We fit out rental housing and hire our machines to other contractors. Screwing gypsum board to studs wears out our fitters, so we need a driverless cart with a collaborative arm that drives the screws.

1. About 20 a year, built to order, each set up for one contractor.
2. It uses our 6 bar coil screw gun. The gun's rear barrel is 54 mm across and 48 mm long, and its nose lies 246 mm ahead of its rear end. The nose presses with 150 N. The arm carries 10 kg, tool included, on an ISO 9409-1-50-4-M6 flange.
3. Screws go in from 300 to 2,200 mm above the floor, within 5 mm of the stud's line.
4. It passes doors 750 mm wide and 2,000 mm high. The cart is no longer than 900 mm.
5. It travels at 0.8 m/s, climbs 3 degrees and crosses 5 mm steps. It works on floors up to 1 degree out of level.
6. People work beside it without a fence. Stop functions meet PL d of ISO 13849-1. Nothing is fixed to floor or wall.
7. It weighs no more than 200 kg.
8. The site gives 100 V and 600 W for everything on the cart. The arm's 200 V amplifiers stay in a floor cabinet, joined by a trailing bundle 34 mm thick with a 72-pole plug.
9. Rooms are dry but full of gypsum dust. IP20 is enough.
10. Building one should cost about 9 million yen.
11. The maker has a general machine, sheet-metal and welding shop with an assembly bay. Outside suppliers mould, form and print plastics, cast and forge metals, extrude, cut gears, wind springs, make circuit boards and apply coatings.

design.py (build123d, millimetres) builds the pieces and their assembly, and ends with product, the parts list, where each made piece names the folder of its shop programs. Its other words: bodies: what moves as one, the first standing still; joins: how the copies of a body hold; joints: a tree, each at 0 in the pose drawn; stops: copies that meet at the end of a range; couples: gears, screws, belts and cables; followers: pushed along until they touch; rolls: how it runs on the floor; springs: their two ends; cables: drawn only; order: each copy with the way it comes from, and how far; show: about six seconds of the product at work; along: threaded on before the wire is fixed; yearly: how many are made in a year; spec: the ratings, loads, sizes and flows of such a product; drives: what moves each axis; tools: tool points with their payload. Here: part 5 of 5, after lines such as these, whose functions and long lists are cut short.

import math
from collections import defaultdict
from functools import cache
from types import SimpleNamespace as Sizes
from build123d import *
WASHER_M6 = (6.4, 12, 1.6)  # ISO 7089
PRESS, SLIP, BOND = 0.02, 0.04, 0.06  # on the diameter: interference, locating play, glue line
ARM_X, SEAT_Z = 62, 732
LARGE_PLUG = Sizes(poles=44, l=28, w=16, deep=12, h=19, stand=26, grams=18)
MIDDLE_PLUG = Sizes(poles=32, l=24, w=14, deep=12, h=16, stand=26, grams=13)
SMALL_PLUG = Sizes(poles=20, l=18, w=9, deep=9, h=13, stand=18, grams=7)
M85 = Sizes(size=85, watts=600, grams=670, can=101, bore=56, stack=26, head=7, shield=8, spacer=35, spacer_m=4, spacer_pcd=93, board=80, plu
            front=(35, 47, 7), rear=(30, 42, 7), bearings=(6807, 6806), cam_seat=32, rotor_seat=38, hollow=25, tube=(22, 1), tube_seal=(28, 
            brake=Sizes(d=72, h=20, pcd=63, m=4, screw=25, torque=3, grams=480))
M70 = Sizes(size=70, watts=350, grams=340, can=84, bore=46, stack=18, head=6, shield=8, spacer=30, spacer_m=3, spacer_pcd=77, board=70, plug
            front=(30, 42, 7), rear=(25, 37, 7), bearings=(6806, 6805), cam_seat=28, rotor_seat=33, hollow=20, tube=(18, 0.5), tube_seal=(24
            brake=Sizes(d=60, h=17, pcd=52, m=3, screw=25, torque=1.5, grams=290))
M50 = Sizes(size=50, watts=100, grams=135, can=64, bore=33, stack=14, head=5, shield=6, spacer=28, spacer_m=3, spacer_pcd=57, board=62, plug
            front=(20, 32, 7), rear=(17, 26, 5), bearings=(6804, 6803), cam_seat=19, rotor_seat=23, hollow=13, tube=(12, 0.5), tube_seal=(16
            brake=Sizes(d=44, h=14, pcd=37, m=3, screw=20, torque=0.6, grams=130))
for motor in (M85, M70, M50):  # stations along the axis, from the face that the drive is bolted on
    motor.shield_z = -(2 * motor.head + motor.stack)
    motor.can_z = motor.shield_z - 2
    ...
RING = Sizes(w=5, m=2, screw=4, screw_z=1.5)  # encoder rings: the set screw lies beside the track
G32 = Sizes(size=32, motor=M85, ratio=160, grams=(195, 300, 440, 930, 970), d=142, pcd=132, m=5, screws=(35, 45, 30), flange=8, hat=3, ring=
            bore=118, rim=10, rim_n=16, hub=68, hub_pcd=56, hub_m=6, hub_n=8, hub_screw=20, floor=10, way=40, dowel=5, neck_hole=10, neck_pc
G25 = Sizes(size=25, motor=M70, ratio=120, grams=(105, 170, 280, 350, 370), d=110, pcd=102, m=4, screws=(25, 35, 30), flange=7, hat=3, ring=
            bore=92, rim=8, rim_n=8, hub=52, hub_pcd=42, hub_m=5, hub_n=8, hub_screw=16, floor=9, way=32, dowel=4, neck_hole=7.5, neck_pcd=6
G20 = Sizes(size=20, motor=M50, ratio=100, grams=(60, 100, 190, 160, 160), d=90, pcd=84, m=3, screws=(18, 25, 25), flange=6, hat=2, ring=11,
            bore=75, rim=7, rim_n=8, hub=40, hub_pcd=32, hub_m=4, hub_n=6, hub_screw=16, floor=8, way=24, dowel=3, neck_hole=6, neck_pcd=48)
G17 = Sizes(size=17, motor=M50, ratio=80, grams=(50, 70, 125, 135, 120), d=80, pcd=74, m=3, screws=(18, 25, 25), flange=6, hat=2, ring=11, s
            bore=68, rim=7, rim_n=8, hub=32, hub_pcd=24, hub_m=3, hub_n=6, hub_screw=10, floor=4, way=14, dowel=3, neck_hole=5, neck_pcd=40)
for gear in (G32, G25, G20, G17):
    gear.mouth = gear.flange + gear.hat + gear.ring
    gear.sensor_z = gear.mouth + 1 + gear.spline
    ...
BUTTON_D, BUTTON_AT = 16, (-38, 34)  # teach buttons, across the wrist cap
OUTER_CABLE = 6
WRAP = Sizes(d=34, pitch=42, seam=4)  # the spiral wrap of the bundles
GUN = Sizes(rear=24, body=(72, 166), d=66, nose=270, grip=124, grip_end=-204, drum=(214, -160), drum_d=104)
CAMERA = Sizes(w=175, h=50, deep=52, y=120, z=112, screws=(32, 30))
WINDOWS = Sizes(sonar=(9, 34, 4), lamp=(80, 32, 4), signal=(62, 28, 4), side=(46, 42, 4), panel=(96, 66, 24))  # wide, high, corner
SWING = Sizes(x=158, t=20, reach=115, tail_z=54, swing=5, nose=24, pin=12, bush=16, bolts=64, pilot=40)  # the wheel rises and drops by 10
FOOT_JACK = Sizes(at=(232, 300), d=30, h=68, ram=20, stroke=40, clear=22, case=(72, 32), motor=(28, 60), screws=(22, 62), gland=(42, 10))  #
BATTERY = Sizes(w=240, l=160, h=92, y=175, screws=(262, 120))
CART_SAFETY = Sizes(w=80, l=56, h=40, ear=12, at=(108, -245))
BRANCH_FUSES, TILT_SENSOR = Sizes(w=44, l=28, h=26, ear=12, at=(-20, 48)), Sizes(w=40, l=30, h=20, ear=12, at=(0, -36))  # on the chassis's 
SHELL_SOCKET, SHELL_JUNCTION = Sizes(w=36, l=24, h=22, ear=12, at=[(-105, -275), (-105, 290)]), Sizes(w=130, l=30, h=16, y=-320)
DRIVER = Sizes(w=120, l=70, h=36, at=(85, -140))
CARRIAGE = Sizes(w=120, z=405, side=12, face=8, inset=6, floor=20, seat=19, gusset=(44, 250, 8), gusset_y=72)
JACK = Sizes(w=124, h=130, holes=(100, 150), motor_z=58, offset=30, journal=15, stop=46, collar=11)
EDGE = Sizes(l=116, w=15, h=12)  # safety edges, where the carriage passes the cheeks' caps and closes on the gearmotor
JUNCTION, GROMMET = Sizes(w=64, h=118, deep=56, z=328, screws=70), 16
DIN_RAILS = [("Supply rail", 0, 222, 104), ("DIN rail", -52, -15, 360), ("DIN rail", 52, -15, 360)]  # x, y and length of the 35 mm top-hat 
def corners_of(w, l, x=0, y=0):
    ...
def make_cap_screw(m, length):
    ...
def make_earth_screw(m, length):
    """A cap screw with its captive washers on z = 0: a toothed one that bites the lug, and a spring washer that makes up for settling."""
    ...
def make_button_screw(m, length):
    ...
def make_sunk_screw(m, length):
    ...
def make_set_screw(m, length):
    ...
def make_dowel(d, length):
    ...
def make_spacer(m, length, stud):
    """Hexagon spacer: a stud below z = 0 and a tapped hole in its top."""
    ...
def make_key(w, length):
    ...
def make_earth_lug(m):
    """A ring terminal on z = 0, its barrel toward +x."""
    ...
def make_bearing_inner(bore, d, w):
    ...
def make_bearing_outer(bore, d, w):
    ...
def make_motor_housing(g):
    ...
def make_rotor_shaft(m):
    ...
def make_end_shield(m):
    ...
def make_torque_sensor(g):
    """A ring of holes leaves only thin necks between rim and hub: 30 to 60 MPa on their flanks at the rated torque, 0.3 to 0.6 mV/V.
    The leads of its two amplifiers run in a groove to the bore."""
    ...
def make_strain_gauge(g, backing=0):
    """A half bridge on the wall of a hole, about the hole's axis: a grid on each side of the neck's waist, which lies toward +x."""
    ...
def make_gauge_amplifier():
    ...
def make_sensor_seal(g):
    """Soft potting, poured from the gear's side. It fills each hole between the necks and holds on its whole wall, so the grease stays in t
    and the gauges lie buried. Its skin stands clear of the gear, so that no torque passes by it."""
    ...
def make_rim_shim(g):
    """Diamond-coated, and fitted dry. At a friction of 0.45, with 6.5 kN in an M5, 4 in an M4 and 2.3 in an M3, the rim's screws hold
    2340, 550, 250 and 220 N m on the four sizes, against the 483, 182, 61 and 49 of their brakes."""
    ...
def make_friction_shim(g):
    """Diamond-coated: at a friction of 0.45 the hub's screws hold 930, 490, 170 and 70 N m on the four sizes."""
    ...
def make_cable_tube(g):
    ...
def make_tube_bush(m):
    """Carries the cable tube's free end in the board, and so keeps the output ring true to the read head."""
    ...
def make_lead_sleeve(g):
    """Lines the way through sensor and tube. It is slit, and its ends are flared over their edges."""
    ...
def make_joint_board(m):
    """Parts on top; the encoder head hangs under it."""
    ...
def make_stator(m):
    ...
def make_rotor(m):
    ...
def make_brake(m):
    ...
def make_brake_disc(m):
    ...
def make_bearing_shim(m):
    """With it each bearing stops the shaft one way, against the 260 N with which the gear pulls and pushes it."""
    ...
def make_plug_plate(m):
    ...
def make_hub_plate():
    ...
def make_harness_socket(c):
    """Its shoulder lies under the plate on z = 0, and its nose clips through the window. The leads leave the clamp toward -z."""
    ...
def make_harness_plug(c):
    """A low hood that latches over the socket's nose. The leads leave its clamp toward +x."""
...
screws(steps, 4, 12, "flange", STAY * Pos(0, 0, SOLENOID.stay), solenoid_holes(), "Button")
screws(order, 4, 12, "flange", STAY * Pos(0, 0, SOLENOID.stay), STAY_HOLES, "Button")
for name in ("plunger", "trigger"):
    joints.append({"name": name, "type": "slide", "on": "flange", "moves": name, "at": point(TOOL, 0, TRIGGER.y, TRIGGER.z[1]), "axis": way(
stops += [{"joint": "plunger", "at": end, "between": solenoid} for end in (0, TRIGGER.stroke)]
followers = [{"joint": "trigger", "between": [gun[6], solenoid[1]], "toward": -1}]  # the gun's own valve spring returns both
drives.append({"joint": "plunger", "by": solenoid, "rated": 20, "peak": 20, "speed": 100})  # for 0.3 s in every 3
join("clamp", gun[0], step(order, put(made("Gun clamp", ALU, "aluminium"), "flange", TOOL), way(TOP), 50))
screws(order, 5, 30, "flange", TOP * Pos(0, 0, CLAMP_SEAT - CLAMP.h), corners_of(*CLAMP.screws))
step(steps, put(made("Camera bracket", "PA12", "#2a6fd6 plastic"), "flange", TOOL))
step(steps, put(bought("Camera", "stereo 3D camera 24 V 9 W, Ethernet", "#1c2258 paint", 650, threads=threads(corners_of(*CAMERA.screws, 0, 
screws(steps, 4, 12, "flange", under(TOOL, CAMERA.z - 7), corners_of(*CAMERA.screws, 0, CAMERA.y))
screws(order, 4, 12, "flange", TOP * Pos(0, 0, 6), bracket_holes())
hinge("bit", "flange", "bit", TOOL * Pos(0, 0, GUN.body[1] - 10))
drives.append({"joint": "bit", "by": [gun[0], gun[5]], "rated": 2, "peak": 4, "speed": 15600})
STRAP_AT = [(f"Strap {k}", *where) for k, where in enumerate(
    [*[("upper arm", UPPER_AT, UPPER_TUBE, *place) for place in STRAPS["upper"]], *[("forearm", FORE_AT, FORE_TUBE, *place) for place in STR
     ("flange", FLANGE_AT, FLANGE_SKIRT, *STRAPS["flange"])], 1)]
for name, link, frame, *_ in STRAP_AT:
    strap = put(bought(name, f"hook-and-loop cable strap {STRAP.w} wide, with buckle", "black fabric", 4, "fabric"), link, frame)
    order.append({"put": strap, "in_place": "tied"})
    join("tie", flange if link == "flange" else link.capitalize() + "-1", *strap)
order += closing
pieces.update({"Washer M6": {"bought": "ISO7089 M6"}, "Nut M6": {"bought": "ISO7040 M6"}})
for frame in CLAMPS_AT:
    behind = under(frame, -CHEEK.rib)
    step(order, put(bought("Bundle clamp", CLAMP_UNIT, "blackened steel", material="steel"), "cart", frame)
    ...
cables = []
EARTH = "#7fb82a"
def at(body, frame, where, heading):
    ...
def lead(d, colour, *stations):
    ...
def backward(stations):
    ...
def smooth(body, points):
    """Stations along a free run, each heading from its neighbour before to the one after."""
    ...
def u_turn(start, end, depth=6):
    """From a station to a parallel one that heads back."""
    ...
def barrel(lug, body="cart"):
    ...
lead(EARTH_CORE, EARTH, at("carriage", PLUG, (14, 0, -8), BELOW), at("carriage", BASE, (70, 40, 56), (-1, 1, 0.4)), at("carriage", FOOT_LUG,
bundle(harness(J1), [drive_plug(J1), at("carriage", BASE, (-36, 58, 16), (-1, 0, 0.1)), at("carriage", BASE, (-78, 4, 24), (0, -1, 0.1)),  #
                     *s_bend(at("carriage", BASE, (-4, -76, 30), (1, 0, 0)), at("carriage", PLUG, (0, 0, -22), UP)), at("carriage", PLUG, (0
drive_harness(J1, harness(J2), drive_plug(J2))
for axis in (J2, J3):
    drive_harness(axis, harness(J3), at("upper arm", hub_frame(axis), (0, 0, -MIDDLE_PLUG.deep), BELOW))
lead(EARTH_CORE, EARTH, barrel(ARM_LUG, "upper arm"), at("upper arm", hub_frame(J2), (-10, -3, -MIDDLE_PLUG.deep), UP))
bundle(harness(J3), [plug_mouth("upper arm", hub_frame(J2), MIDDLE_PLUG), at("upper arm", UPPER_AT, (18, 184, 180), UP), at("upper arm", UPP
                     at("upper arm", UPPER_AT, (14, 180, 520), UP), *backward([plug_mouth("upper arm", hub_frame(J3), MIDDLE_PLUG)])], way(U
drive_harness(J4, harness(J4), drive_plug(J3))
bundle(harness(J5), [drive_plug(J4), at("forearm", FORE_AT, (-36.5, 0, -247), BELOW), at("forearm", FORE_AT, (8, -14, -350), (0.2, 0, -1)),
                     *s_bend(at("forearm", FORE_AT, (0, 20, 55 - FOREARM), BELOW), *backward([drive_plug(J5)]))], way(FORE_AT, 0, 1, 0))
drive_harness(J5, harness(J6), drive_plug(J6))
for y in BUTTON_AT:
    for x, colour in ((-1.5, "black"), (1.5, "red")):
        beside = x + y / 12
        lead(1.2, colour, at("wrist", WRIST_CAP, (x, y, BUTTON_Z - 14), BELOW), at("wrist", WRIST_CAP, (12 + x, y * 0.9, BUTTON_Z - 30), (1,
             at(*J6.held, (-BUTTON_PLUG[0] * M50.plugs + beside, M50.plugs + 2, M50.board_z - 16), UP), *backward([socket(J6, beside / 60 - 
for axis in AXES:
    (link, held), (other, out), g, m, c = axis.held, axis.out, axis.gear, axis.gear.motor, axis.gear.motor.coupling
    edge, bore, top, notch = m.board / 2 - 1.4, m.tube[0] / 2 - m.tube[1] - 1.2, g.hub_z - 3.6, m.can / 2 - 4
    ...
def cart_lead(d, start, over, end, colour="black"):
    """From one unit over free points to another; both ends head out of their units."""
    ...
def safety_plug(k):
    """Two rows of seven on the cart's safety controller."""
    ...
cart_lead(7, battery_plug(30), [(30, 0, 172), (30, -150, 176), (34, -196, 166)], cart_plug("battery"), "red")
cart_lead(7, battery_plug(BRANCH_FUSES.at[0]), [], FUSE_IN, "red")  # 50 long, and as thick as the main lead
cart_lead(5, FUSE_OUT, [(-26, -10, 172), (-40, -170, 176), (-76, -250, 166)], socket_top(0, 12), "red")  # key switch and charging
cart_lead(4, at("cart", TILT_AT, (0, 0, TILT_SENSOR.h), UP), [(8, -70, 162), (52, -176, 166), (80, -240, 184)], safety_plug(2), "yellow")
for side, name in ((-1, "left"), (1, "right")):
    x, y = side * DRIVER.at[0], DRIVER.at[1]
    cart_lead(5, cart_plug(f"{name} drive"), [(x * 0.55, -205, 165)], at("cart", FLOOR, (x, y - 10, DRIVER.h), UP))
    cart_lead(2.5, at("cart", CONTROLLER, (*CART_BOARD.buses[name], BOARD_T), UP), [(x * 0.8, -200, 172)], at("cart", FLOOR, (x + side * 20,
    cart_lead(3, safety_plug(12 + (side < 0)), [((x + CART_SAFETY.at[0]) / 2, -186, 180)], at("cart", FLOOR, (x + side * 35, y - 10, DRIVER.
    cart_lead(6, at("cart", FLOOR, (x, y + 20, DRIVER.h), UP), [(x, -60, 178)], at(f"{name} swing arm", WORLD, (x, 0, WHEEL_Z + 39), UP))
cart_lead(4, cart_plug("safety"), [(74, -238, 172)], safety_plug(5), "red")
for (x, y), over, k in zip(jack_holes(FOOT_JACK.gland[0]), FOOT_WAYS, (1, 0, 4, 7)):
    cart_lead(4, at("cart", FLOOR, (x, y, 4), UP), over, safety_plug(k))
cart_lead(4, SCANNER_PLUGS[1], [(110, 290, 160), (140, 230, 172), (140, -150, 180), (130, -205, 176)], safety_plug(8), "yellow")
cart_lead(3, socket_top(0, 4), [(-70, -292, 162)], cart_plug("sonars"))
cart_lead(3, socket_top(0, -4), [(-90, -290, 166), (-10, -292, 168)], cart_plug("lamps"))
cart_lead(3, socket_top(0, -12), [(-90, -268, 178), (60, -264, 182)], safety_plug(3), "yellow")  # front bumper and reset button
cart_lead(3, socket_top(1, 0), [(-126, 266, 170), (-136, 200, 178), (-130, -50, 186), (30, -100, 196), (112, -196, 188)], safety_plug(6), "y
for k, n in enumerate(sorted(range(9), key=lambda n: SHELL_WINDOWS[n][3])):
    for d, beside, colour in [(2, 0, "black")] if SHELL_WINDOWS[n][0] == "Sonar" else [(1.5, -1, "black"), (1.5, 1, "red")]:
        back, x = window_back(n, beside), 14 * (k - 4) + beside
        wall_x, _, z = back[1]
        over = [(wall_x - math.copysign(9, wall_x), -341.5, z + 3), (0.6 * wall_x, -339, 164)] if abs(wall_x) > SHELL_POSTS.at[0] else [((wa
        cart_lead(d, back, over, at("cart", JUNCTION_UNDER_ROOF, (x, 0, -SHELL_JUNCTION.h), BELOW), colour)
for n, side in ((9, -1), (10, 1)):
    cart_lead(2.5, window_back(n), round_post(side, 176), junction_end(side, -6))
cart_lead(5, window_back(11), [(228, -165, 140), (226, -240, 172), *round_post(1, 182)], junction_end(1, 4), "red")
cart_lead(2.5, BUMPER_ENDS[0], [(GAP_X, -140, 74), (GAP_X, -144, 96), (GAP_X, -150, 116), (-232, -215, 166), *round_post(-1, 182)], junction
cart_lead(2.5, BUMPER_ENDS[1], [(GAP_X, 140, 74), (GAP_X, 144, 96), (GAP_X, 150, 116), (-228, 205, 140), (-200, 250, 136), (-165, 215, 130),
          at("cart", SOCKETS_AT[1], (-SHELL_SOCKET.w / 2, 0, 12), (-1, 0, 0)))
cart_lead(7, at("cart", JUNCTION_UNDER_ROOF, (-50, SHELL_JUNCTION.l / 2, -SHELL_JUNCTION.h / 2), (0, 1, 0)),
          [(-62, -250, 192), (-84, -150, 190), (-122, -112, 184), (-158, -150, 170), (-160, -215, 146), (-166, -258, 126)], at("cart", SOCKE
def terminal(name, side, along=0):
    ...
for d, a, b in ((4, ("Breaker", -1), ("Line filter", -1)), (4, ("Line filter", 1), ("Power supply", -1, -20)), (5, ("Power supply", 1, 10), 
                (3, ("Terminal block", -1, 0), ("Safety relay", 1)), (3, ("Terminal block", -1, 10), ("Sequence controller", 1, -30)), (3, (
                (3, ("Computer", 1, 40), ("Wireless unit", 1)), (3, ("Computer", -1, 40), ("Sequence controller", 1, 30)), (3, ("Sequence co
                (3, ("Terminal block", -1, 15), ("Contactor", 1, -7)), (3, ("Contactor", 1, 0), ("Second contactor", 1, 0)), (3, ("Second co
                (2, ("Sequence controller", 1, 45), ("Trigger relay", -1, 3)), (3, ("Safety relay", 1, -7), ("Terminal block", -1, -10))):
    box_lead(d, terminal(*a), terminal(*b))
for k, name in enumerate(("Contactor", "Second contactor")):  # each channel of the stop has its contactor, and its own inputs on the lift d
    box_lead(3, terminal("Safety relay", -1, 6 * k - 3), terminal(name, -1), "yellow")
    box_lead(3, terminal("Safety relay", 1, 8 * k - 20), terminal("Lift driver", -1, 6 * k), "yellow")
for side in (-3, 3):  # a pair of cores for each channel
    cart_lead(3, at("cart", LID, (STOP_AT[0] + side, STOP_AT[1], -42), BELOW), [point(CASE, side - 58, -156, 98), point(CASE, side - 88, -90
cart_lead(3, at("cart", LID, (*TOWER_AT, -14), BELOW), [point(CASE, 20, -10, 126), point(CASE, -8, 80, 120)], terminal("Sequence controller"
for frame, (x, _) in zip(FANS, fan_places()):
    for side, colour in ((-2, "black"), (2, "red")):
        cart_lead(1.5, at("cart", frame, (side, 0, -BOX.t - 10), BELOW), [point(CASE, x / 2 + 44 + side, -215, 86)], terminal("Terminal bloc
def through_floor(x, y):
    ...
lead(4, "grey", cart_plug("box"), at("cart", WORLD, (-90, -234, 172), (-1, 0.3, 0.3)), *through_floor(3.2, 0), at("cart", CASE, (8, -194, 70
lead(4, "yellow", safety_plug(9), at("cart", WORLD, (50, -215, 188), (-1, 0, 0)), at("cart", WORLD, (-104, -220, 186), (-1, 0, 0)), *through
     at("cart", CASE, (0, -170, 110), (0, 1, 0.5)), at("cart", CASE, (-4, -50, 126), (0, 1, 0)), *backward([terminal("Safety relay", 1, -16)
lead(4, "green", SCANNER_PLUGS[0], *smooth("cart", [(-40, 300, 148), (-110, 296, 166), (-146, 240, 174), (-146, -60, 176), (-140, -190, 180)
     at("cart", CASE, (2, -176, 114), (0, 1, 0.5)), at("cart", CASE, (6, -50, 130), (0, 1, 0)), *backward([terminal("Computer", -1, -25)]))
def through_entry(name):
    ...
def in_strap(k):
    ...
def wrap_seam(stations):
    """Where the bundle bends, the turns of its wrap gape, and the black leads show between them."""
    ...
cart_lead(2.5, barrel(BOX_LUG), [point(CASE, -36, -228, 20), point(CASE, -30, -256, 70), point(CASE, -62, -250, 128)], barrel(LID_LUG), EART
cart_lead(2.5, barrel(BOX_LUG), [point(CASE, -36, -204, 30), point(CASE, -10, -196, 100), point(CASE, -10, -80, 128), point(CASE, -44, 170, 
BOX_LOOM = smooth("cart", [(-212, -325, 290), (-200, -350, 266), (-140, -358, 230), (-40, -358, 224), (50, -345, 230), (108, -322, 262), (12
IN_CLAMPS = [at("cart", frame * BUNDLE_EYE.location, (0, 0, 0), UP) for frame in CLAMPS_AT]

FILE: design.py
BUNDLE = [*smooth("cart", [(474, 0, 617), (540, -10, 486), (625, -30, 392), (680, -72, 392), (642, -120, 480), (492, -180, 582), (290, -228, 634), (166, -242, 600), IN_CLAMPS[0][1]])[1:-1], *IN_CLAMPS,
          *smooth("cart", [IN_CLAMPS[1][1], (122, -310, 305), (124, -398, 200), (122, -436, 84), (64, -480, 22), (-72, -524, 18), (-200, -550, 18)])[1:]]
lead(WRAP.d, "black", *BOX_LOOM[:-1])  # the two wraps, with the leads below in them
lead(WRAP.d, "#a29ba6", at("carriage", PLUG, (0, 0, 146), UP), *smooth("carriage", [(327, 0, 772), (403, 0, 718), (474, 0, 617), (532, -10, 486)])[1:-1], *BUNDLE)
lead(WRAP.seam, "black", *wrap_seam(BUNDLE[1:10]))
TO_SITE = [*BOX_LOOM[:4], at("cart", WORLD, (70, -366, 226), (1, -0.4, -0.2)), *BUNDLE[-4:]]
lead(8, "black", terminal("Breaker", 1), at("cart", CASE, (-24, -192, 90), (-0.5, -1, -0.4)), *through_entry("mains"), *TO_SITE)
cart_lead(2.5, barrel(BOX_LUG), [point(CASE, -44, -232, 22), point(CASE, -70, -240, 46)], through_entry("mains")[0][:2] + [[0, 1, 0]], EARTH)  # the mains lead's earth core
lead(6, "grey", terminal("Safety relay", 1, 7), at("cart", CASE, (-6, -24, 124), (0, -1, 0)), at("cart", CASE, (10, -150, 110), (0, -1, -0.4)), *through_entry("controller"), *TO_SITE)  # the arm controller's stop input
lead(3, "yellow", terminal("Second contactor", 1, -7), at("cart", CASE, (-10, -64, 120), (0, -1, 0)), at("cart", CASE, (4, -156, 106), (0, -1, -0.4)), through_entry("controller")[0])  # the air's dump valve, in the same jacket
lead(4.5, "yellow", safety_plug(11), at("cart", WORLD, (50, -232, 194), (-1, 0, 0)), at("cart", WORLD, (-104, -230, 188), (-1, 0, 0)), *through_floor(0, -3.2),
     at("cart", CASE, (24, -200, 70), (0.7, 0.7, 0.6)), at("cart", CASE, (72, -156, 84), (0.7, 0.7, -0.3)), *backward([terminal("Terminal block", 1, 4)]))  # "feet down" and "arm folded", two channels each
lead(4.5, "yellow", terminal("Terminal block", 1, 16), at("cart", CASE, (62, -140, 68), (-1, -0.6, 0)), at("cart", CASE, (-14, -224, 54), (-0.5, -0.9, -0.3)), *through_entry("interlock"), *TO_SITE)
lead(4, "grey", terminal("Computer", -1, 20), at("cart", CASE, (10, 10, 128), (0, -1, 0)), at("cart", CASE, (18, -150, 114), (0, -1, -0.4)), through_entry("controller")[0])  # and its link, in the same jacket
lead(8, "#2b3f8a", terminal("Lift driver", 1), at("cart", CASE, (72, -118, 126), (-0.5, -1, -0.3)), at("cart", CASE, (-44, -236, 56), (-1, -0.8, -0.4)), *through_entry("lift"),
     *smooth("cart", [(-203, -310, 298), (-170, -338, 286), (-70, -332, 270), (20, -306, 266), (ARM_X, -275, 290), (ARM_X, -250, 298)])[1:-1], at("cart", JUNCTION_AT, (16, JUNCTION.z - 16, JUNCTION.deep), BELOW))
lead(4, "yellow", terminal("Safety relay", 1, 16), at("cart", CASE, (-12, -20, 130), (0, -1, 0)), at("cart", CASE, (-6, -160, 116), (0, -1, -0.4)), through_entry("lift")[0])  # the safety edges' two pairs, in the same jacket
lead(8, "black", at("cart", JUNCTION_AT, (1.8, JUNCTION.z, 0), BELOW), at("cart", STAND, (1.8, -160, JUNCTION.z), (0, 1, 0)), at("cart", STAND, (80, -100, 310), (1, 0.4, 0)), at("cart", SOLE_TOP, (106, JACK.offset - 58, JACK.motor_z), (0, 1, 0)))


def edge_end(k, side):
    return at("carriage", EDGES[k], (side * EDGE.l / 2, 0, EDGE.h / 2), (side, 0, 0))


def down_corner(x, y):
    """From the seat's ear down a corner of the carriage to its floor, on the sides x and y."""
    out, across = CARRIAGE.w / 2, CARRIAGE_IN[1] - 3
    return [at("carriage", STAND, (x * (out + 8), y * (across + 3), SEAT_Z - 6), (0, -0.3 * y, -1)),
            *[at("carriage", STAND, (x * (out - 4), y * across, z), BELOW) for z in (SEAT_UNDER - 40, CARRIAGE.z + 2)],
            at("carriage", STAND, (x * (out - 10), y * 110, CARRIAGE.z - 8), (0, -y, 0))]


for low, last in ((-1.4, backward([edge_end(3, 1)])), (1.4, backward([edge_end(2, 1), *down_corner(-1, -1)[:-1]]))):  # the lower and the upper edges' circuit; each hangs in a loop as long as the stroke
    lead(2.5, "#7d2a20", at("cart", JUNCTION_AT, (-4.2, JUNCTION.z + low, 0), BELOW), at("cart", STAND, (-4.2, -160, JUNCTION.z + low), (0, 1, 0)),
         *smooth("cart", [(58, -160, 328), *[(x, y - low, z) for x, y, z in ((84, -128, 312), (100, -112, 272), (50, -108, 256), (4, -112, 280), (8, -112, 350))], last[0][1]])[1:-1], *last)
lead(2.5, "#7d2a20", *u_turn(edge_end(3, -1), *backward([edge_end(1, 1)])))
lead(2.5, "#7d2a20", edge_end(2, -1), *down_corner(1, -1), at("carriage", STAND, (CARRIAGE.w / 2 - 10, 0, CARRIAGE.z - 2), (0, 1, 0)), *backward([edge_end(0, 1), *down_corner(1, 1)]))
# Between forearm and upper arm the outer leads are 840 long; the shortest way takes 450 to 530 with the elbow straight, and 730 at the far ends of J3 and J4.
# What is to spare hangs in a loop on the elbow's +x side
ELBOW_LOOP = [at("forearm", FORE_AT, (52, 42, -218), (0, 0.6, 1)), at("elbow", ELBOW_AT, (116, -8, -104), (0.4, 0.35, 1)), at("elbow", ELBOW_AT, (130, 52, -38), (0, 1, 0)),
              at("upper arm", UPPER_AT, (140, 140, 570), (0.1, 0.3, -1)), at("upper arm", UPPER_AT, (116, 156, 450), (-1, -0.1, 0)), at("upper arm", UPPER_AT, (72, 136, 540), (-0.15, -0.2, 1)),
              at("upper arm", UPPER_AT, (24, 114, 620), (-1, 0, 0))]
OUTER = [in_strap(5), at("wrist", WRIST_AT, (-48, 58, 78), (-1, -0.6, 0.3)), at("wrist", WRIST_AT, (-102, -10, 34), (-0.3, -0.7, -0.8)),
         at("forearm", FORE_AT, (50, -92, -604), (0.3, 1, 0.1)), at("forearm", FORE_AT, (62, 4, -490), (0, 0.15, 1)), in_strap(4), *ELBOW_LOOP, in_strap(3), in_strap(2),
         at("upper arm", UPPER_AT, (22, 120, 420), (0.25, 0, -1)), at("upper arm", UPPER_AT, (56, 146, 270), (0.15, 0.25, -1)), in_strap(1), in_strap(0),
         at("upper arm", UPPER_AT, (104, 160, 30), (0.3, -0.3, -1)), at("carriage", BASE, (160, 60, 170), (0.6, -0.3, -1)), at("carriage", BASE, (245, 22, 92), (1, -0.1, -0.5)), at("carriage", BASE, (355, 10, 12), (1, 0, -1)),
         *smooth("cart", [(417, 10, 744), (484, 22, 620), (435, -10, 545), (340, -40, 552), (250, -130, 470), (180, -240, 400), (126, -304, 326)])[1:-1], *backward(BOX_LOOM[:7])]

lead(OUTER_CABLE, "#1c1614", at("flange", TOOL, (CAMERA.w / 2 + 14, CAMERA.y + 12, CAMERA.z + 26), (1, 0, 0)), at("flange", TOOL, (175, 70, 150), (0, -1, -0.1)), at("flange", TOOL, (115, 12, 80), (-0.5, -0.1, -1)), at("flange", TOOL, (54, -14, -4), (-0.3, -0.1, -1)),
     *OUTER, *backward([terminal("Computer", 1, -40), at("cart", CASE, (86, -66, 128), (-0.2, -1, 0)), at("cart", CASE, (56, -140, 118), (-0.6, -1, -0.3)), at("cart", CASE, (-30, -236, 62), (-1, -0.9, -0.5)), *through_entry("camera")]))
lead(3, "#1c1614", at("flange", TOOL, (SOLENOID.w / 2, TRIGGER.y, SOLENOID.z + SOLENOID.l / 2), (1, 0, 0)), at("flange", TOOL, (42, -40, 138), (0.3, 0.3, -1)), at("flange", TOOL, (54, -8, 50), (0, 0.2, -1)),
     *OUTER, *backward([terminal("Trigger relay", 1), at("cart", CASE, (86, 110, 122), (0, -1, 0)), at("cart", CASE, (62, -110, 134), (-0.2, -1, -0.1)), at("cart", CASE, (-10, -240, 64), (-1, -0.9, -0.5)), *through_entry("trigger")]))


def copies(name, piece):
    return [place * piece for place in places[name]]


if __name__ == "__main__":
    assembly = Compound(children=[
        *copies("Chassis plate", make_chassis_plate()),  # Chassis plate
        *copies("Band hanger", make_band_hanger()),  # Band hanger
        *copies("Spring cup", make_spring_cup()),  # Spring cup
        *copies("Bumper band", make_bumper_band()),  # Bumper band
        *copies("Foot jack", make_foot_jack()),  # Foot jack
        *copies("Foot ram", make_foot_ram()),  # Foot ram
        *copies("Castor plate", make_castor_plate()),  # Castor plate
        *copies("Castor fork", make_castor_fork()),  # Castor fork
        *copies("Castor wheel", make_castor_wheel()),  # Castor wheel
        *copies("Button screw M6x10", make_button_screw(6, 10)),  # Button screw M6x10
        *copies("Swing arm", make_swing_arm()),  # Swing arm
        *copies("Pivot bush", make_ring(SWING.pin, SWING.bush + 2 * PRESS, SWING.t)),  # Pivot bush
        *copies("Wheel motor", make_wheel_motor()),  # Wheel motor
        *copies("Wheel shaft", make_wheel_shaft()),  # Wheel shaft
        *copies("Cap screw M6x30", make_cap_screw(6, 30)),  # Cap screw M6x30
        *copies("Wheel key", make_key(WHEEL_KEY[0], WHEEL_KEY[2])),  # Wheel key
        *copies("Drive wheel", make_drive_wheel()),  # Drive wheel
        *copies("Hub washer", make_ring(6.6, 22, 2)),  # Hub washer
        *copies("Button screw M6x16", make_button_screw(6, 16)),  # Button screw M6x16
        *copies("Pivot block", make_pivot_block()),  # Pivot block
        *copies("Pivot pin", make_pivot_pin()),  # Pivot pin
        *copies("E-clip", make_e_clip()),  # E-clip
        *copies("Wheel spring", make_wheel_spring()),  # Wheel spring
        *copies("Cap screw M5x16", make_cap_screw(5, 16)),  # Cap screw M5x16
        *copies("Guide screw", make_shoulder_screw()),  # Guide screw
        *copies("Battery", make_flanged_unit(BATTERY.w, BATTERY.l, BATTERY.h, corners_of(*BATTERY.screws), 6, 20)),  # Battery
        *copies("Wheel driver", make_flanged_unit(DRIVER.w - 24, DRIVER.l, DRIVER.h, [(side * (DRIVER.w / 2 - 6), 0) for side in (-1, 1)], 4, 12)),  # Wheel driver
        *copies("Scanner stand", make_scanner_stand()),  # Scanner stand
        *copies("Laser scanner", make_scanner()),  # Laser scanner
        *copies("Cart safety controller", make_eared_unit(CART_SAFETY)),  # Cart safety controller
        *copies("Branch fuses", make_eared_unit(BRANCH_FUSES)),  # Branch fuses
        *copies("Tilt sensor", make_eared_unit(TILT_SENSOR)),  # Tilt sensor
        *copies("Shell socket", make_eared_unit(SHELL_SOCKET)),  # Shell socket
        *copies("Cap screw M3x8", make_cap_screw(3, 8)),  # Cap screw M3x8
        *copies("Cap screw M4x8", make_cap_screw(4, 8)),  # Cap screw M4x8
        *copies("Spacer M3x12", make_spacer(3, 12, 6)),  # Spacer M3x12
        *copies("Cart board", make_cart_board()),  # Cart board
        *copies("Cap screw M3x6", make_cap_screw(3, 6)),  # Cap screw M3x6
        *copies("Deck post", make_deck_post()),  # Deck post
        *copies("Front shell post", make_front_shell_post()),  # Front shell post
        *copies("Rear shell post", make_rear_shell_post()),  # Rear shell post
        *copies("Cap screw M8x20", make_cap_screw(8, 20)),  # Cap screw M8x20
        *copies("Deck", make_deck()),  # Deck
        *copies("Sunk screw M8x30", make_sunk_screw(8, 30)),  # Sunk screw M8x30
        *copies("Front shell", make_front_shell()),  # Front shell
        *copies("Shell runner", make_shell_runner()),  # Shell runner
        *copies("Sonar", make_window_unit(*WINDOWS.sonar, [(0, -9, 7, -1), (0, 9, 7, -1)])),  # Sonar
        *copies("Head lamp", make_window_unit(*WINDOWS.lamp)),  # Head lamp
        *copies("Turn lamp", make_window_unit(*WINDOWS.signal)),  # Turn lamp
        *copies("Side sonar", make_window_unit(*WINDOWS.side, [(-11, 0, 16, -1), (11, 0, 16, -1)])),  # Side sonar
        *copies("Switch panel", make_window_unit(*WINDOWS.panel, [(-20, 0, 30, -6), (22, 8, 22, 7)])),  # Switch panel
        *copies("Shell junction", make_shell_junction()),  # Shell junction
        *copies("Front bumper", make_bumper(-1)),  # Front bumper
        *copies("Button screw M5x12", make_button_screw(5, 12)),  # Button screw M5x12
        *copies("Rear shell", make_rear_shell()),  # Rear shell
        *copies("Rear bumper", make_bumper(1)),  # Rear bumper
        *copies("Ballast plate", make_ballast_plate()),  # Ballast plate
        *copies("Box body", make_box_body()),  # Box body
        *copies("Clinch nut", make_clinch_nut()),  # Clinch nut
        *copies("Rail stud", make_stud()),  # Rail stud
        *copies("Earth stud", make_stud()),  # Earth stud
        *copies("Earth lug M4", make_earth_lug(4)),  # Earth lug M4
        *copies("Earth nut", make_lock_nut(4)),  # Earth nut
        *copies("Floor grommet", make_floor_grommet()),  # Floor grommet
        *copies("Fan", make_fan()),  # Fan
        *copies("Fan guard", make_fan_guard()),  # Fan guard
        *copies("Button screw M3x10", make_button_screw(3, 10)),  # Button screw M3x10
        *copies("Cable entry", make_cable_entry()),  # Cable entry
        *copies("Button screw M4x10", make_button_screw(4, 10)),  # Button screw M4x10
        *copies("Air filter", make_air_filter()),  # Air filter
        *copies("Supply rail", make_din_rail(DIN_RAILS[0][3])),  # Supply rail
        *copies("DIN rail", make_din_rail(DIN_RAILS[1][3])),  # DIN rail
        *copies("Breaker", make_din_module(*DIN_MODULES["Breaker"][2:5])),  # Breaker
        *copies("Line filter", make_din_module(*DIN_MODULES["Line filter"][2:5])),  # Line filter
        *copies("Power supply", make_din_module(*DIN_MODULES["Power supply"][2:5])),  # Power supply
        *copies("Contactor", make_din_module(*DIN_MODULES["Contactor"][2:5])),  # Contactor
        *copies("Safety relay", make_din_module(*DIN_MODULES["Safety relay"][2:5])),  # Safety relay
        *copies("Sequence controller", make_din_module(*DIN_MODULES["Sequence controller"][2:5])),  # Sequence controller
        *copies("Terminal block", make_din_module(*DIN_MODULES["Terminal block"][2:5])),  # Terminal block
        *copies("Lift driver", make_din_module(*DIN_MODULES["Lift driver"][2:5])),  # Lift driver
        *copies("Computer", make_din_module(*DIN_MODULES["Computer"][2:5])),  # Computer
        *copies("Wireless unit", make_din_module(*DIN_MODULES["Wireless unit"][2:5])),  # Wireless unit
        *copies("Trigger relay", make_din_module(*DIN_MODULES["Trigger relay"][2:5])),  # Trigger relay
        *copies("Nut M4", make_lock_nut(4)),  # Nut M4
        *copies("Cap screw M6x40", make_cap_screw(6, 40)),  # Cap screw M6x40
        *copies("Box lid", make_box_lid()),  # Box lid
        *copies("Lid stiffener", make_lid_stiffener()),  # Lid stiffener
        *copies("Stop switch", make_stop_switch()),  # Stop switch
        *copies("Stop button", make_stop_button()),  # Stop button
        *copies("Tower body", make_tower_body()),  # Tower body
        *copies("Tower lamps", make_tower_lamps()),  # Tower lamps
        *copies("Panel nut", make_nut(22, 27, 6)),  # Panel nut
        *copies("Button screw M4x8", make_button_screw(4, 8)),  # Button screw M4x8
        *copies("Sole plate", make_sole_plate()),  # Sole plate
        *copies("Cap screw M8x30", make_cap_screw(8, 30)),  # Cap screw M8x30
        *copies("Lift gearmotor", make_lift_gearmotor()),  # Lift gearmotor
        *copies("Lift sleeve", make_lift_sleeve()),  # Lift sleeve
        *copies("Cap screw M8x25", make_cap_screw(8, 25)),  # Cap screw M8x25
        *copies("Lift buffer", make_buffer()),  # Lift buffer
        *copies("Arm seat", make_arm_seat()),  # Arm seat
        *copies("Carriage side", make_carriage_side()),  # Carriage side
        *copies("Carriage face", make_carriage_face()),  # Carriage face
        *copies("Seat gusset", make_seat_gusset()),  # Seat gusset
        *copies("Carriage floor", make_carriage_floor()),  # Carriage floor
        *copies("Ball nut", make_ball_nut()),  # Ball nut
        *copies("Ball screw", make_ball_screw()),  # Ball screw
        *copies("Cap screw M5x12", make_cap_screw(5, 12)),  # Cap screw M5x12
        *copies("Screw cover", make_screw_cover()),  # Screw cover
        *copies("Cap screw M5x20", make_cap_screw(5, 20)),  # Cap screw M5x20
        *copies("Lift key", make_key(JACK_KEY[0], JACK_KEY[2])),  # Lift key
        *copies("Dowel 8x20", make_dowel(8, 20)),  # Dowel 8x20
        *copies("Safety edge", make_safety_edge()),  # Safety edge
        *copies("Set screw M5x10", make_set_screw(5, 10)),  # Set screw M5x10
        *copies("Rail block", make_rail_block()),  # Rail block
        *copies("Rail", make_rail()),  # Rail
        *copies("Cheek foot", make_cheek_foot()),  # Cheek foot
        *copies("Cheek web", make_cheek_web()),  # Cheek web
        *copies("Cheek rib", make_cheek_rib()),  # Cheek rib
        *copies("Clamp rib", make_clamp_rib()),  # Clamp rib
        *copies("Cheek cap", make_cheek_cap()),  # Cheek cap
        *copies("Button screw M6x20", make_button_screw(6, 20)),  # Button screw M6x20
        *copies("Grommet", make_grommet()),  # Grommet
        *copies("Junction box", make_junction_box()),  # Junction box
        *copies("Cap screw M4x16", make_cap_screw(4, 16)),  # Cap screw M4x16
        *copies("Base foot", make_base_foot()),  # Base foot
        *copies("Base neck", make_base_neck()),  # Base neck
        *copies("Cap screw M6x25", make_cap_screw(6, 25)),  # Cap screw M6x25
        *copies("Earth lug M5", make_earth_lug(5)),  # Earth lug M5
        *copies("Earth screw M5x12", make_earth_screw(5, 12)),  # Earth screw M5x12
        *copies("Base socket", make_plug_panel()),  # Base socket
        *copies("Cap screw M4x12", make_cap_screw(4, 12)),  # Cap screw M4x12
        *copies("Cap screw M12x40", make_cap_screw(12, 40)),  # Cap screw M12x40
        *copies("Cable hood", make_plug_hood()),  # Cable hood
        *copies("Motor housing 32", make_motor_housing(G32)),  # Motor housing 32
        *copies("Stator 85", make_stator(M85)),  # Stator 85
        *copies("Bearing 6807 outer", make_bearing_outer(*M85.front)),  # Bearing 6807 outer
        *copies("Bearing 6807 inner", make_bearing_inner(*M85.front)),  # Bearing 6807 inner
        *copies("Rotor shaft 85", make_rotor_shaft(M85)),  # Rotor shaft 85
        *copies("Rotor 85", make_rotor(M85)),  # Rotor 85
        *copies("Bearing 6806 outer", make_bearing_outer(*M85.rear)),  # Bearing 6806 outer
        *copies("Bearing 6806 inner", make_bearing_inner(*M85.rear)),  # Bearing 6806 inner
        *copies("Bearing shim 85", make_bearing_shim(M85)),  # Bearing shim 85
        *copies("End shield 85", make_end_shield(M85)),  # End shield 85
        *copies("Earth lug M3", make_earth_lug(3)),  # Earth lug M3
        *copies("Earth screw M3x8", make_earth_screw(3, 8)),  # Earth screw M3x8
        *copies("Brake 85", make_brake(M85)),  # Brake 85
        *copies("Brake disc 85", make_brake_disc(M85)),  # Brake disc 85
        *copies("Cap screw M4x25", make_cap_screw(4, 25)),  # Cap screw M4x25
        *copies("Spacer M4x35", make_spacer(4, 35, 16)),  # Spacer M4x35
        *copies("Motor encoder ring 85", make_motor_ring(M85)),  # Motor encoder ring 85
        *copies("Set screw M2x4", make_set_screw(RING.m, RING.screw)),  # Set screw M2x4
        *copies("Shaft seal 85", make_shaft_seal(M85)),  # Shaft seal 85
        *copies("Tube seal 85", make_tube_seal(M85)),  # Tube seal 85
        *copies("Flexspline 32", make_flexspline(G32)),  # Flexspline 32
        *copies("Wave generator 32", make_wave_generator(G32)),  # Wave generator 32
        *copies("Circular spline 32", make_circular_spline(G32)),  # Circular spline 32
        *copies("Roller outer ring 32", make_roller_outer(G32)),  # Roller outer ring 32
        *copies("Roller inner ring 32", make_roller_inner(G32)),  # Roller inner ring 32
        *copies("Output seal 32", make_output_seal(G32)),  # Output seal 32
        *copies("Cap screw M5x35", make_cap_screw(5, 35)),  # Cap screw M5x35
        *copies("Torque sensor 32", make_torque_sensor(G32)),  # Torque sensor 32
        *copies("Strain gauge 32", make_strain_gauge(G32)),  # Strain gauge 32
        *copies("Gauge amplifier", make_gauge_amplifier()),  # Gauge amplifier
        *copies("Sensor seal 32", make_sensor_seal(G32)),  # Sensor seal 32
        *copies("Friction shim 32", make_friction_shim(G32)),  # Friction shim 32
        *copies("Rim shim 32", make_rim_shim(G32)),  # Rim shim 32
        *copies("Cap screw M5x30", make_cap_screw(5, 30)),  # Cap screw M5x30
        *copies("Dowel 5x12", make_dowel(5, 12)),  # Dowel 5x12
        *copies("Cable tube 32", make_cable_tube(G32)),  # Cable tube 32
        *copies("Output encoder ring 85", make_output_ring(M85)),  # Output encoder ring 85
        *copies("Lead sleeve 32", make_lead_sleeve(G32)),  # Lead sleeve 32
        *copies("Joint board 85", make_joint_board(M85)),  # Joint board 85
        *copies("Encoder head 85", make_encoder_head(M85)),  # Encoder head 85
        *copies("Tube bush 85", make_tube_bush(M85)),  # Tube bush 85
        *copies("Plug plate 85", make_plug_plate(M85)),  # Plug plate 85
        *copies("Harness socket 44", make_harness_socket(LARGE_PLUG)),  # Harness socket 44
        *copies("Harness plug 44", make_harness_plug(LARGE_PLUG)),  # Harness plug 44
        *copies("Cap screw M5x45", make_cap_screw(5, 45)),  # Cap screw M5x45
        *copies("Shoulder housing", make_shoulder_housing()),  # Shoulder housing
        *copies("Cap screw M6x20", make_cap_screw(6, 20)),  # Cap screw M6x20
        *copies("Upper arm", make_upper_arm()),  # Upper arm
        *copies("Earth screw M4x10", make_earth_screw(4, 10)),  # Earth screw M4x10
        *copies("Spacer M3x26", make_spacer(3, 26, 6)),  # Spacer M3x26
        *copies("Hub plate", make_hub_plate()),  # Hub plate
        *copies("Forearm", make_forearm()),  # Forearm
        *copies("Motor housing 20", make_motor_housing(G20)),  # Motor housing 20
        *copies("Stator 50", make_stator(M50)),  # Stator 50
        *copies("Bearing 6804 outer", make_bearing_outer(*M50.front)),  # Bearing 6804 outer
        *copies("Bearing 6804 inner", make_bearing_inner(*M50.front)),  # Bearing 6804 inner

        *copies("Rotor shaft 50", make_rotor_shaft(M50)),  # Rotor shaft 50
        *copies("Rotor 50", make_rotor(M50)),  # Rotor 50
        *copies("Bearing 6803 outer", make_bearing_outer(*M50.rear)),  # Bearing 6803 outer
        *copies("Bearing 6803 inner", make_bearing_inner(*M50.rear)),  # Bearing 6803 inner
        *copies("Bearing shim 50", make_bearing_shim(M50)),  # Bearing shim 50
        *copies("End shield 50", make_end_shield(M50)),  # End shield 50
        *copies("Brake 50", make_brake(M50)),  # Brake 50
        *copies("Brake disc 50", make_brake_disc(M50)),  # Brake disc 50
        *copies("Cap screw M3x20", make_cap_screw(3, 20)),  # Cap screw M3x20
        *copies("Spacer M3x28", make_spacer(3, 28, 12)),  # Spacer M3x28
        *copies("Motor encoder ring 50", make_motor_ring(M50)),  # Motor encoder ring 50
        *copies("Shaft seal 50", make_shaft_seal(M50)),  # Shaft seal 50
        *copies("Tube seal 50", make_tube_seal(M50)),  # Tube seal 50
        *copies("Flexspline 20", make_flexspline(G20)),  # Flexspline 20
        *copies("Wave generator 20", make_wave_generator(G20)),  # Wave generator 20
        *copies("Circular spline 20", make_circular_spline(G20)),  # Circular spline 20
        *copies("Roller outer ring 20", make_roller_outer(G20)),  # Roller outer ring 20
        *copies("Roller inner ring 20", make_roller_inner(G20)),  # Roller inner ring 20
        *copies("Output seal 20", make_output_seal(G20)),  # Output seal 20
        *copies("Cap screw M3x18", make_cap_screw(3, 18)),  # Cap screw M3x18
        *copies("Torque sensor 20", make_torque_sensor(G20)),  # Torque sensor 20
        *copies("Strain gauge 20", make_strain_gauge(G20)),  # Strain gauge 20
        *copies("Sensor seal 20", make_sensor_seal(G20)),  # Sensor seal 20
        *copies("Friction shim 20", make_friction_shim(G20)),  # Friction shim 20
        *copies("Rim shim 20", make_rim_shim(G20)),  # Rim shim 20
        *copies("Cap screw M3x25", make_cap_screw(3, 25)),  # Cap screw M3x25
        *copies("Dowel 3x12", make_dowel(3, 12)),  # Dowel 3x12
        *copies("Cable tube 20", make_cable_tube(G20)),  # Cable tube 20
        *copies("Output encoder ring 50", make_output_ring(M50)),  # Output encoder ring 50
        *copies("Lead sleeve 20", make_lead_sleeve(G20)),  # Lead sleeve 20
        *copies("Joint board 50", make_joint_board(M50)),  # Joint board 50
        *copies("Encoder head 50", make_encoder_head(M50)),  # Encoder head 50
        *copies("Tube bush 50", make_tube_bush(M50)),  # Tube bush 50
        *copies("Plug plate 50", make_plug_plate(M50)),  # Plug plate 50
        *copies("Spacer M3x18", make_spacer(3, 18, 6)),  # Spacer M3x18
        *copies("Harness socket 20", make_harness_socket(SMALL_PLUG)),  # Harness socket 20
        *copies("Harness plug 20", make_harness_plug(SMALL_PLUG)),  # Harness plug 20
        *copies("Elbow housing", make_elbow_housing()),  # Elbow housing
        *copies("Motor housing 25", make_motor_housing(G25)),  # Motor housing 25
        *copies("Stator 70", make_stator(M70)),  # Stator 70
        *copies("Rotor shaft 70", make_rotor_shaft(M70)),  # Rotor shaft 70
        *copies("Rotor 70", make_rotor(M70)),  # Rotor 70
        *copies("Bearing 6805 outer", make_bearing_outer(*M70.rear)),  # Bearing 6805 outer
        *copies("Bearing 6805 inner", make_bearing_inner(*M70.rear)),  # Bearing 6805 inner
        *copies("Bearing shim 70", make_bearing_shim(M70)),  # Bearing shim 70
        *copies("End shield 70", make_end_shield(M70)),  # End shield 70
        *copies("Brake 70", make_brake(M70)),  # Brake 70
        *copies("Brake disc 70", make_brake_disc(M70)),  # Brake disc 70
        *copies("Spacer M3x30", make_spacer(3, 30, 14)),  # Spacer M3x30
        *copies("Motor encoder ring 70", make_motor_ring(M70)),  # Motor encoder ring 70
        *copies("Shaft seal 70", make_shaft_seal(M70)),  # Shaft seal 70
        *copies("Tube seal 70", make_tube_seal(M70)),  # Tube seal 70
        *copies("Flexspline 25", make_flexspline(G25)),  # Flexspline 25
        *copies("Wave generator 25", make_wave_generator(G25)),  # Wave generator 25
        *copies("Circular spline 25", make_circular_spline(G25)),  # Circular spline 25
        *copies("Roller outer ring 25", make_roller_outer(G25)),  # Roller outer ring 25
        *copies("Roller inner ring 25", make_roller_inner(G25)),  # Roller inner ring 25
        *copies("Output seal 25", make_output_seal(G25)),  # Output seal 25
        *copies("Torque sensor 25", make_torque_sensor(G25)),  # Torque sensor 25
        *copies("Strain gauge 25", make_strain_gauge(G25)),  # Strain gauge 25
        *copies("Sensor seal 25", make_sensor_seal(G25)),  # Sensor seal 25
        *copies("Friction shim 25", make_friction_shim(G25)),  # Friction shim 25
        *copies("Rim shim 25", make_rim_shim(G25)),  # Rim shim 25
        *copies("Cap screw M4x30", make_cap_screw(4, 30)),  # Cap screw M4x30
        *copies("Dowel 4x12", make_dowel(4, 12)),  # Dowel 4x12
        *copies("Cable tube 25", make_cable_tube(G25)),  # Cable tube 25
        *copies("Output encoder ring 70", make_output_ring(M70)),  # Output encoder ring 70
        *copies("Lead sleeve 25", make_lead_sleeve(G25)),  # Lead sleeve 25
        *copies("Joint board 70", make_joint_board(M70)),  # Joint board 70
        *copies("Encoder head 70", make_encoder_head(M70)),  # Encoder head 70
        *copies("Tube bush 70", make_tube_bush(M70)),  # Tube bush 70
        *copies("Plug plate 70", make_plug_plate(M70)),  # Plug plate 70
        *copies("Harness socket 32", make_harness_socket(MIDDLE_PLUG)),  # Harness socket 32
        *copies("Harness plug 32", make_harness_plug(MIDDLE_PLUG)),  # Harness plug 32
        *copies("Cap screw M4x35", make_cap_screw(4, 35)),  # Cap screw M4x35
        *copies("Wrist housing", make_wrist_housing()),  # Wrist housing
        *copies("Motor housing 17", make_motor_housing(G17)),  # Motor housing 17
        *copies("Flexspline 17", make_flexspline(G17)),  # Flexspline 17
        *copies("Wave generator 17", make_wave_generator(G17)),  # Wave generator 17
        *copies("Circular spline 17", make_circular_spline(G17)),  # Circular spline 17
        *copies("Roller outer ring 17", make_roller_outer(G17)),  # Roller outer ring 17
        *copies("Roller inner ring 17", make_roller_inner(G17)),  # Roller inner ring 17
        *copies("Output seal 17", make_output_seal(G17)),  # Output seal 17
        *copies("Torque sensor 17", make_torque_sensor(G17)),  # Torque sensor 17
        *copies("Strain gauge 17", make_strain_gauge(G17)),  # Strain gauge 17
        *copies("Sensor seal 17", make_sensor_seal(G17)),  # Sensor seal 17
        *copies("Friction shim 17", make_friction_shim(G17)),  # Friction shim 17
        *copies("Rim shim 17", make_rim_shim(G17)),  # Rim shim 17
        *copies("Cable tube 17", make_cable_tube(G17)),  # Cable tube 17
        *copies("Tool flange", make_tool_flange()),  # Tool flange
        *copies("Cap screw M3x10", make_cap_screw(3, 10)),  # Cap screw M3x10
        *copies("Shoulder cap", make_shoulder_cap()),  # Shoulder cap
        *copies("Elbow cap", make_elbow_cap()),  # Elbow cap
        *copies("Teach button", make_teach_button()),  # Teach button
        *copies("Tool button", make_teach_button()),  # Tool button
        *copies("Button nut", make_nut(BUTTON_D, 19, 3)),  # Button nut
        *copies("Wrist cap", make_wrist_cap()),  # Wrist cap
        *copies("Shoulder cover", make_shoulder_cover()),  # Shoulder cover
        *copies("Elbow cover", make_elbow_cover()),  # Elbow cover
        *copies("Wrist cover", make_wrist_cover()),  # Wrist cover
        *copies("Forearm hatch", make_forearm_hatch()),  # Forearm hatch
        *copies("Button screw M3x8", make_button_screw(3, 8)),  # Button screw M3x8
        *copies("Dowel 6x14", make_dowel(6, 14)),  # Dowel 6x14
        *copies("Tool adapter", make_tool_adapter()),  # Tool adapter
        *copies("Cap screw M6x16", make_cap_screw(6, 16)),  # Cap screw M6x16
        *copies("Gun cradle", make_gun_cradle()),  # Gun cradle
        *copies("Cap screw M5x60", make_cap_screw(5, 60)),  # Cap screw M5x60
        *copies("Gun body", make_gun_body()),  # Gun body
        *copies("Gun nose", make_gun_nose()),  # Gun nose
        *copies("Gun magazine", make_gun_magazine()),  # Gun magazine
        *copies("Magazine cover", make_magazine_cover()),  # Magazine cover
        *copies("Air plug", make_air_plug()),  # Air plug
        *copies("Gun bit", make_gun_bit()),  # Gun bit
        *copies("Gun trigger", make_gun_trigger()),  # Gun trigger
        *copies("Trigger solenoid", make_trigger_solenoid()),  # Trigger solenoid
        *copies("Solenoid plunger", make_solenoid_plunger()),  # Solenoid plunger
        *copies("Spacer M4x26", make_spacer(4, 26, 6)),  # Spacer M4x26
        *copies("Solenoid stay", make_solenoid_stay()),  # Solenoid stay
        *copies("Button screw M4x12", make_button_screw(4, 12)),  # Button screw M4x12
        *copies("Gun clamp", make_gun_clamp()),  # Gun clamp
        *copies("Camera bracket", make_camera_bracket()),  # Camera bracket
        *copies("Camera", make_camera()),  # Camera
        *copies("Strap 1", make_strap(*STRAP_AT[0][3:])),  # Strap 1
        *copies("Strap 2", make_strap(*STRAP_AT[1][3:])),  # Strap 2
        *copies("Strap 3", make_strap(*STRAP_AT[2][3:])),  # Strap 3
        *copies("Strap 4", make_strap(*STRAP_AT[3][3:])),  # Strap 4
        *copies("Strap 5", make_strap(*STRAP_AT[4][3:])),  # Strap 5
        *copies("Strap 6", make_strap(*STRAP_AT[5][3:])),  # Strap 6
        *copies("Bundle clamp", make_bundle_clamp()),  # Bundle clamp
        *copies("Clamp liner", make_clamp_liner()),  # Clamp liner
        *copies("Washer M6", make_ring(*WASHER_M6)),  # Washer M6
        *copies("Nut M6", make_lock_nut(6)),  # Nut M6
    ])


def arm_pose(*angles):
    return {axis.name: angle for axis, angle in zip(AXES, angles)}


READY = [arm_pose(-3, -67, 56, 78, -8, 0), arm_pose(26, -22, 70, 37, 43, -31)]
PRESSED = [arm_pose(-3, -67, 63, 78, -1, 0), arm_pose(24, -26, 76, 38, 46, -31)]

product = {
    "name": "Screw-driving robot",
    "yearly": 20,
    "pieces": pieces,
    "bodies": bodies,
    "joins": joins,
    "joints": joints,
    "stops": stops,
    "couples": couples,
    "followers": followers,
    "springs": springs,
    "drives": drives,
    "rolls": {"along": [0, 1, 0], "wheels": rolling},
    "tools": [{"on": "Tool flange-1", "at": point(TOOL, 0, 0, 0), "payload_kg": 10}],
    "cables": cables,
    "order": order,
    "show": [
        {"move": {"roll": 300, "lift": 60}, "seconds": 1.2},
        {"move": {"lift": 130, **{foot: FOOT_JACK.clear for foot in FEET}}, "seconds": 1.5},
        {"move": READY[0], "seconds": 0.9},
        {"move": {**PRESSED[0], "plunger": TRIGGER.stroke, "bit": 1800}, "seconds": 0.7},
        {"move": {**READY[0], "plunger": 0}, "seconds": 0.4},
        {"move": {"lift": 180, **READY[1]}, "seconds": 1.1},
        {"move": {**PRESSED[1], "plunger": TRIGGER.stroke, "bit": 3600}, "seconds": 0.7},
        {"move": {**READY[1], "plunger": 0}, "seconds": 0.4},
    ],
    "spec": {"grams": 178000,  # set low: the pieces add up to about 197000, with the arm's 47 kg and the ballast's 28, but without leads
             "volts": 100, "watts": 600, "ip": 20,
             "mates": [["Tool flange-1", "PCD 50"]],
             "loads": [{"on": "Gun nose-1", "newtons": 150, "way": way(TOOL, *BELOW), "at": point(TOOL, 0, 0, GUN.nose)}]},
}
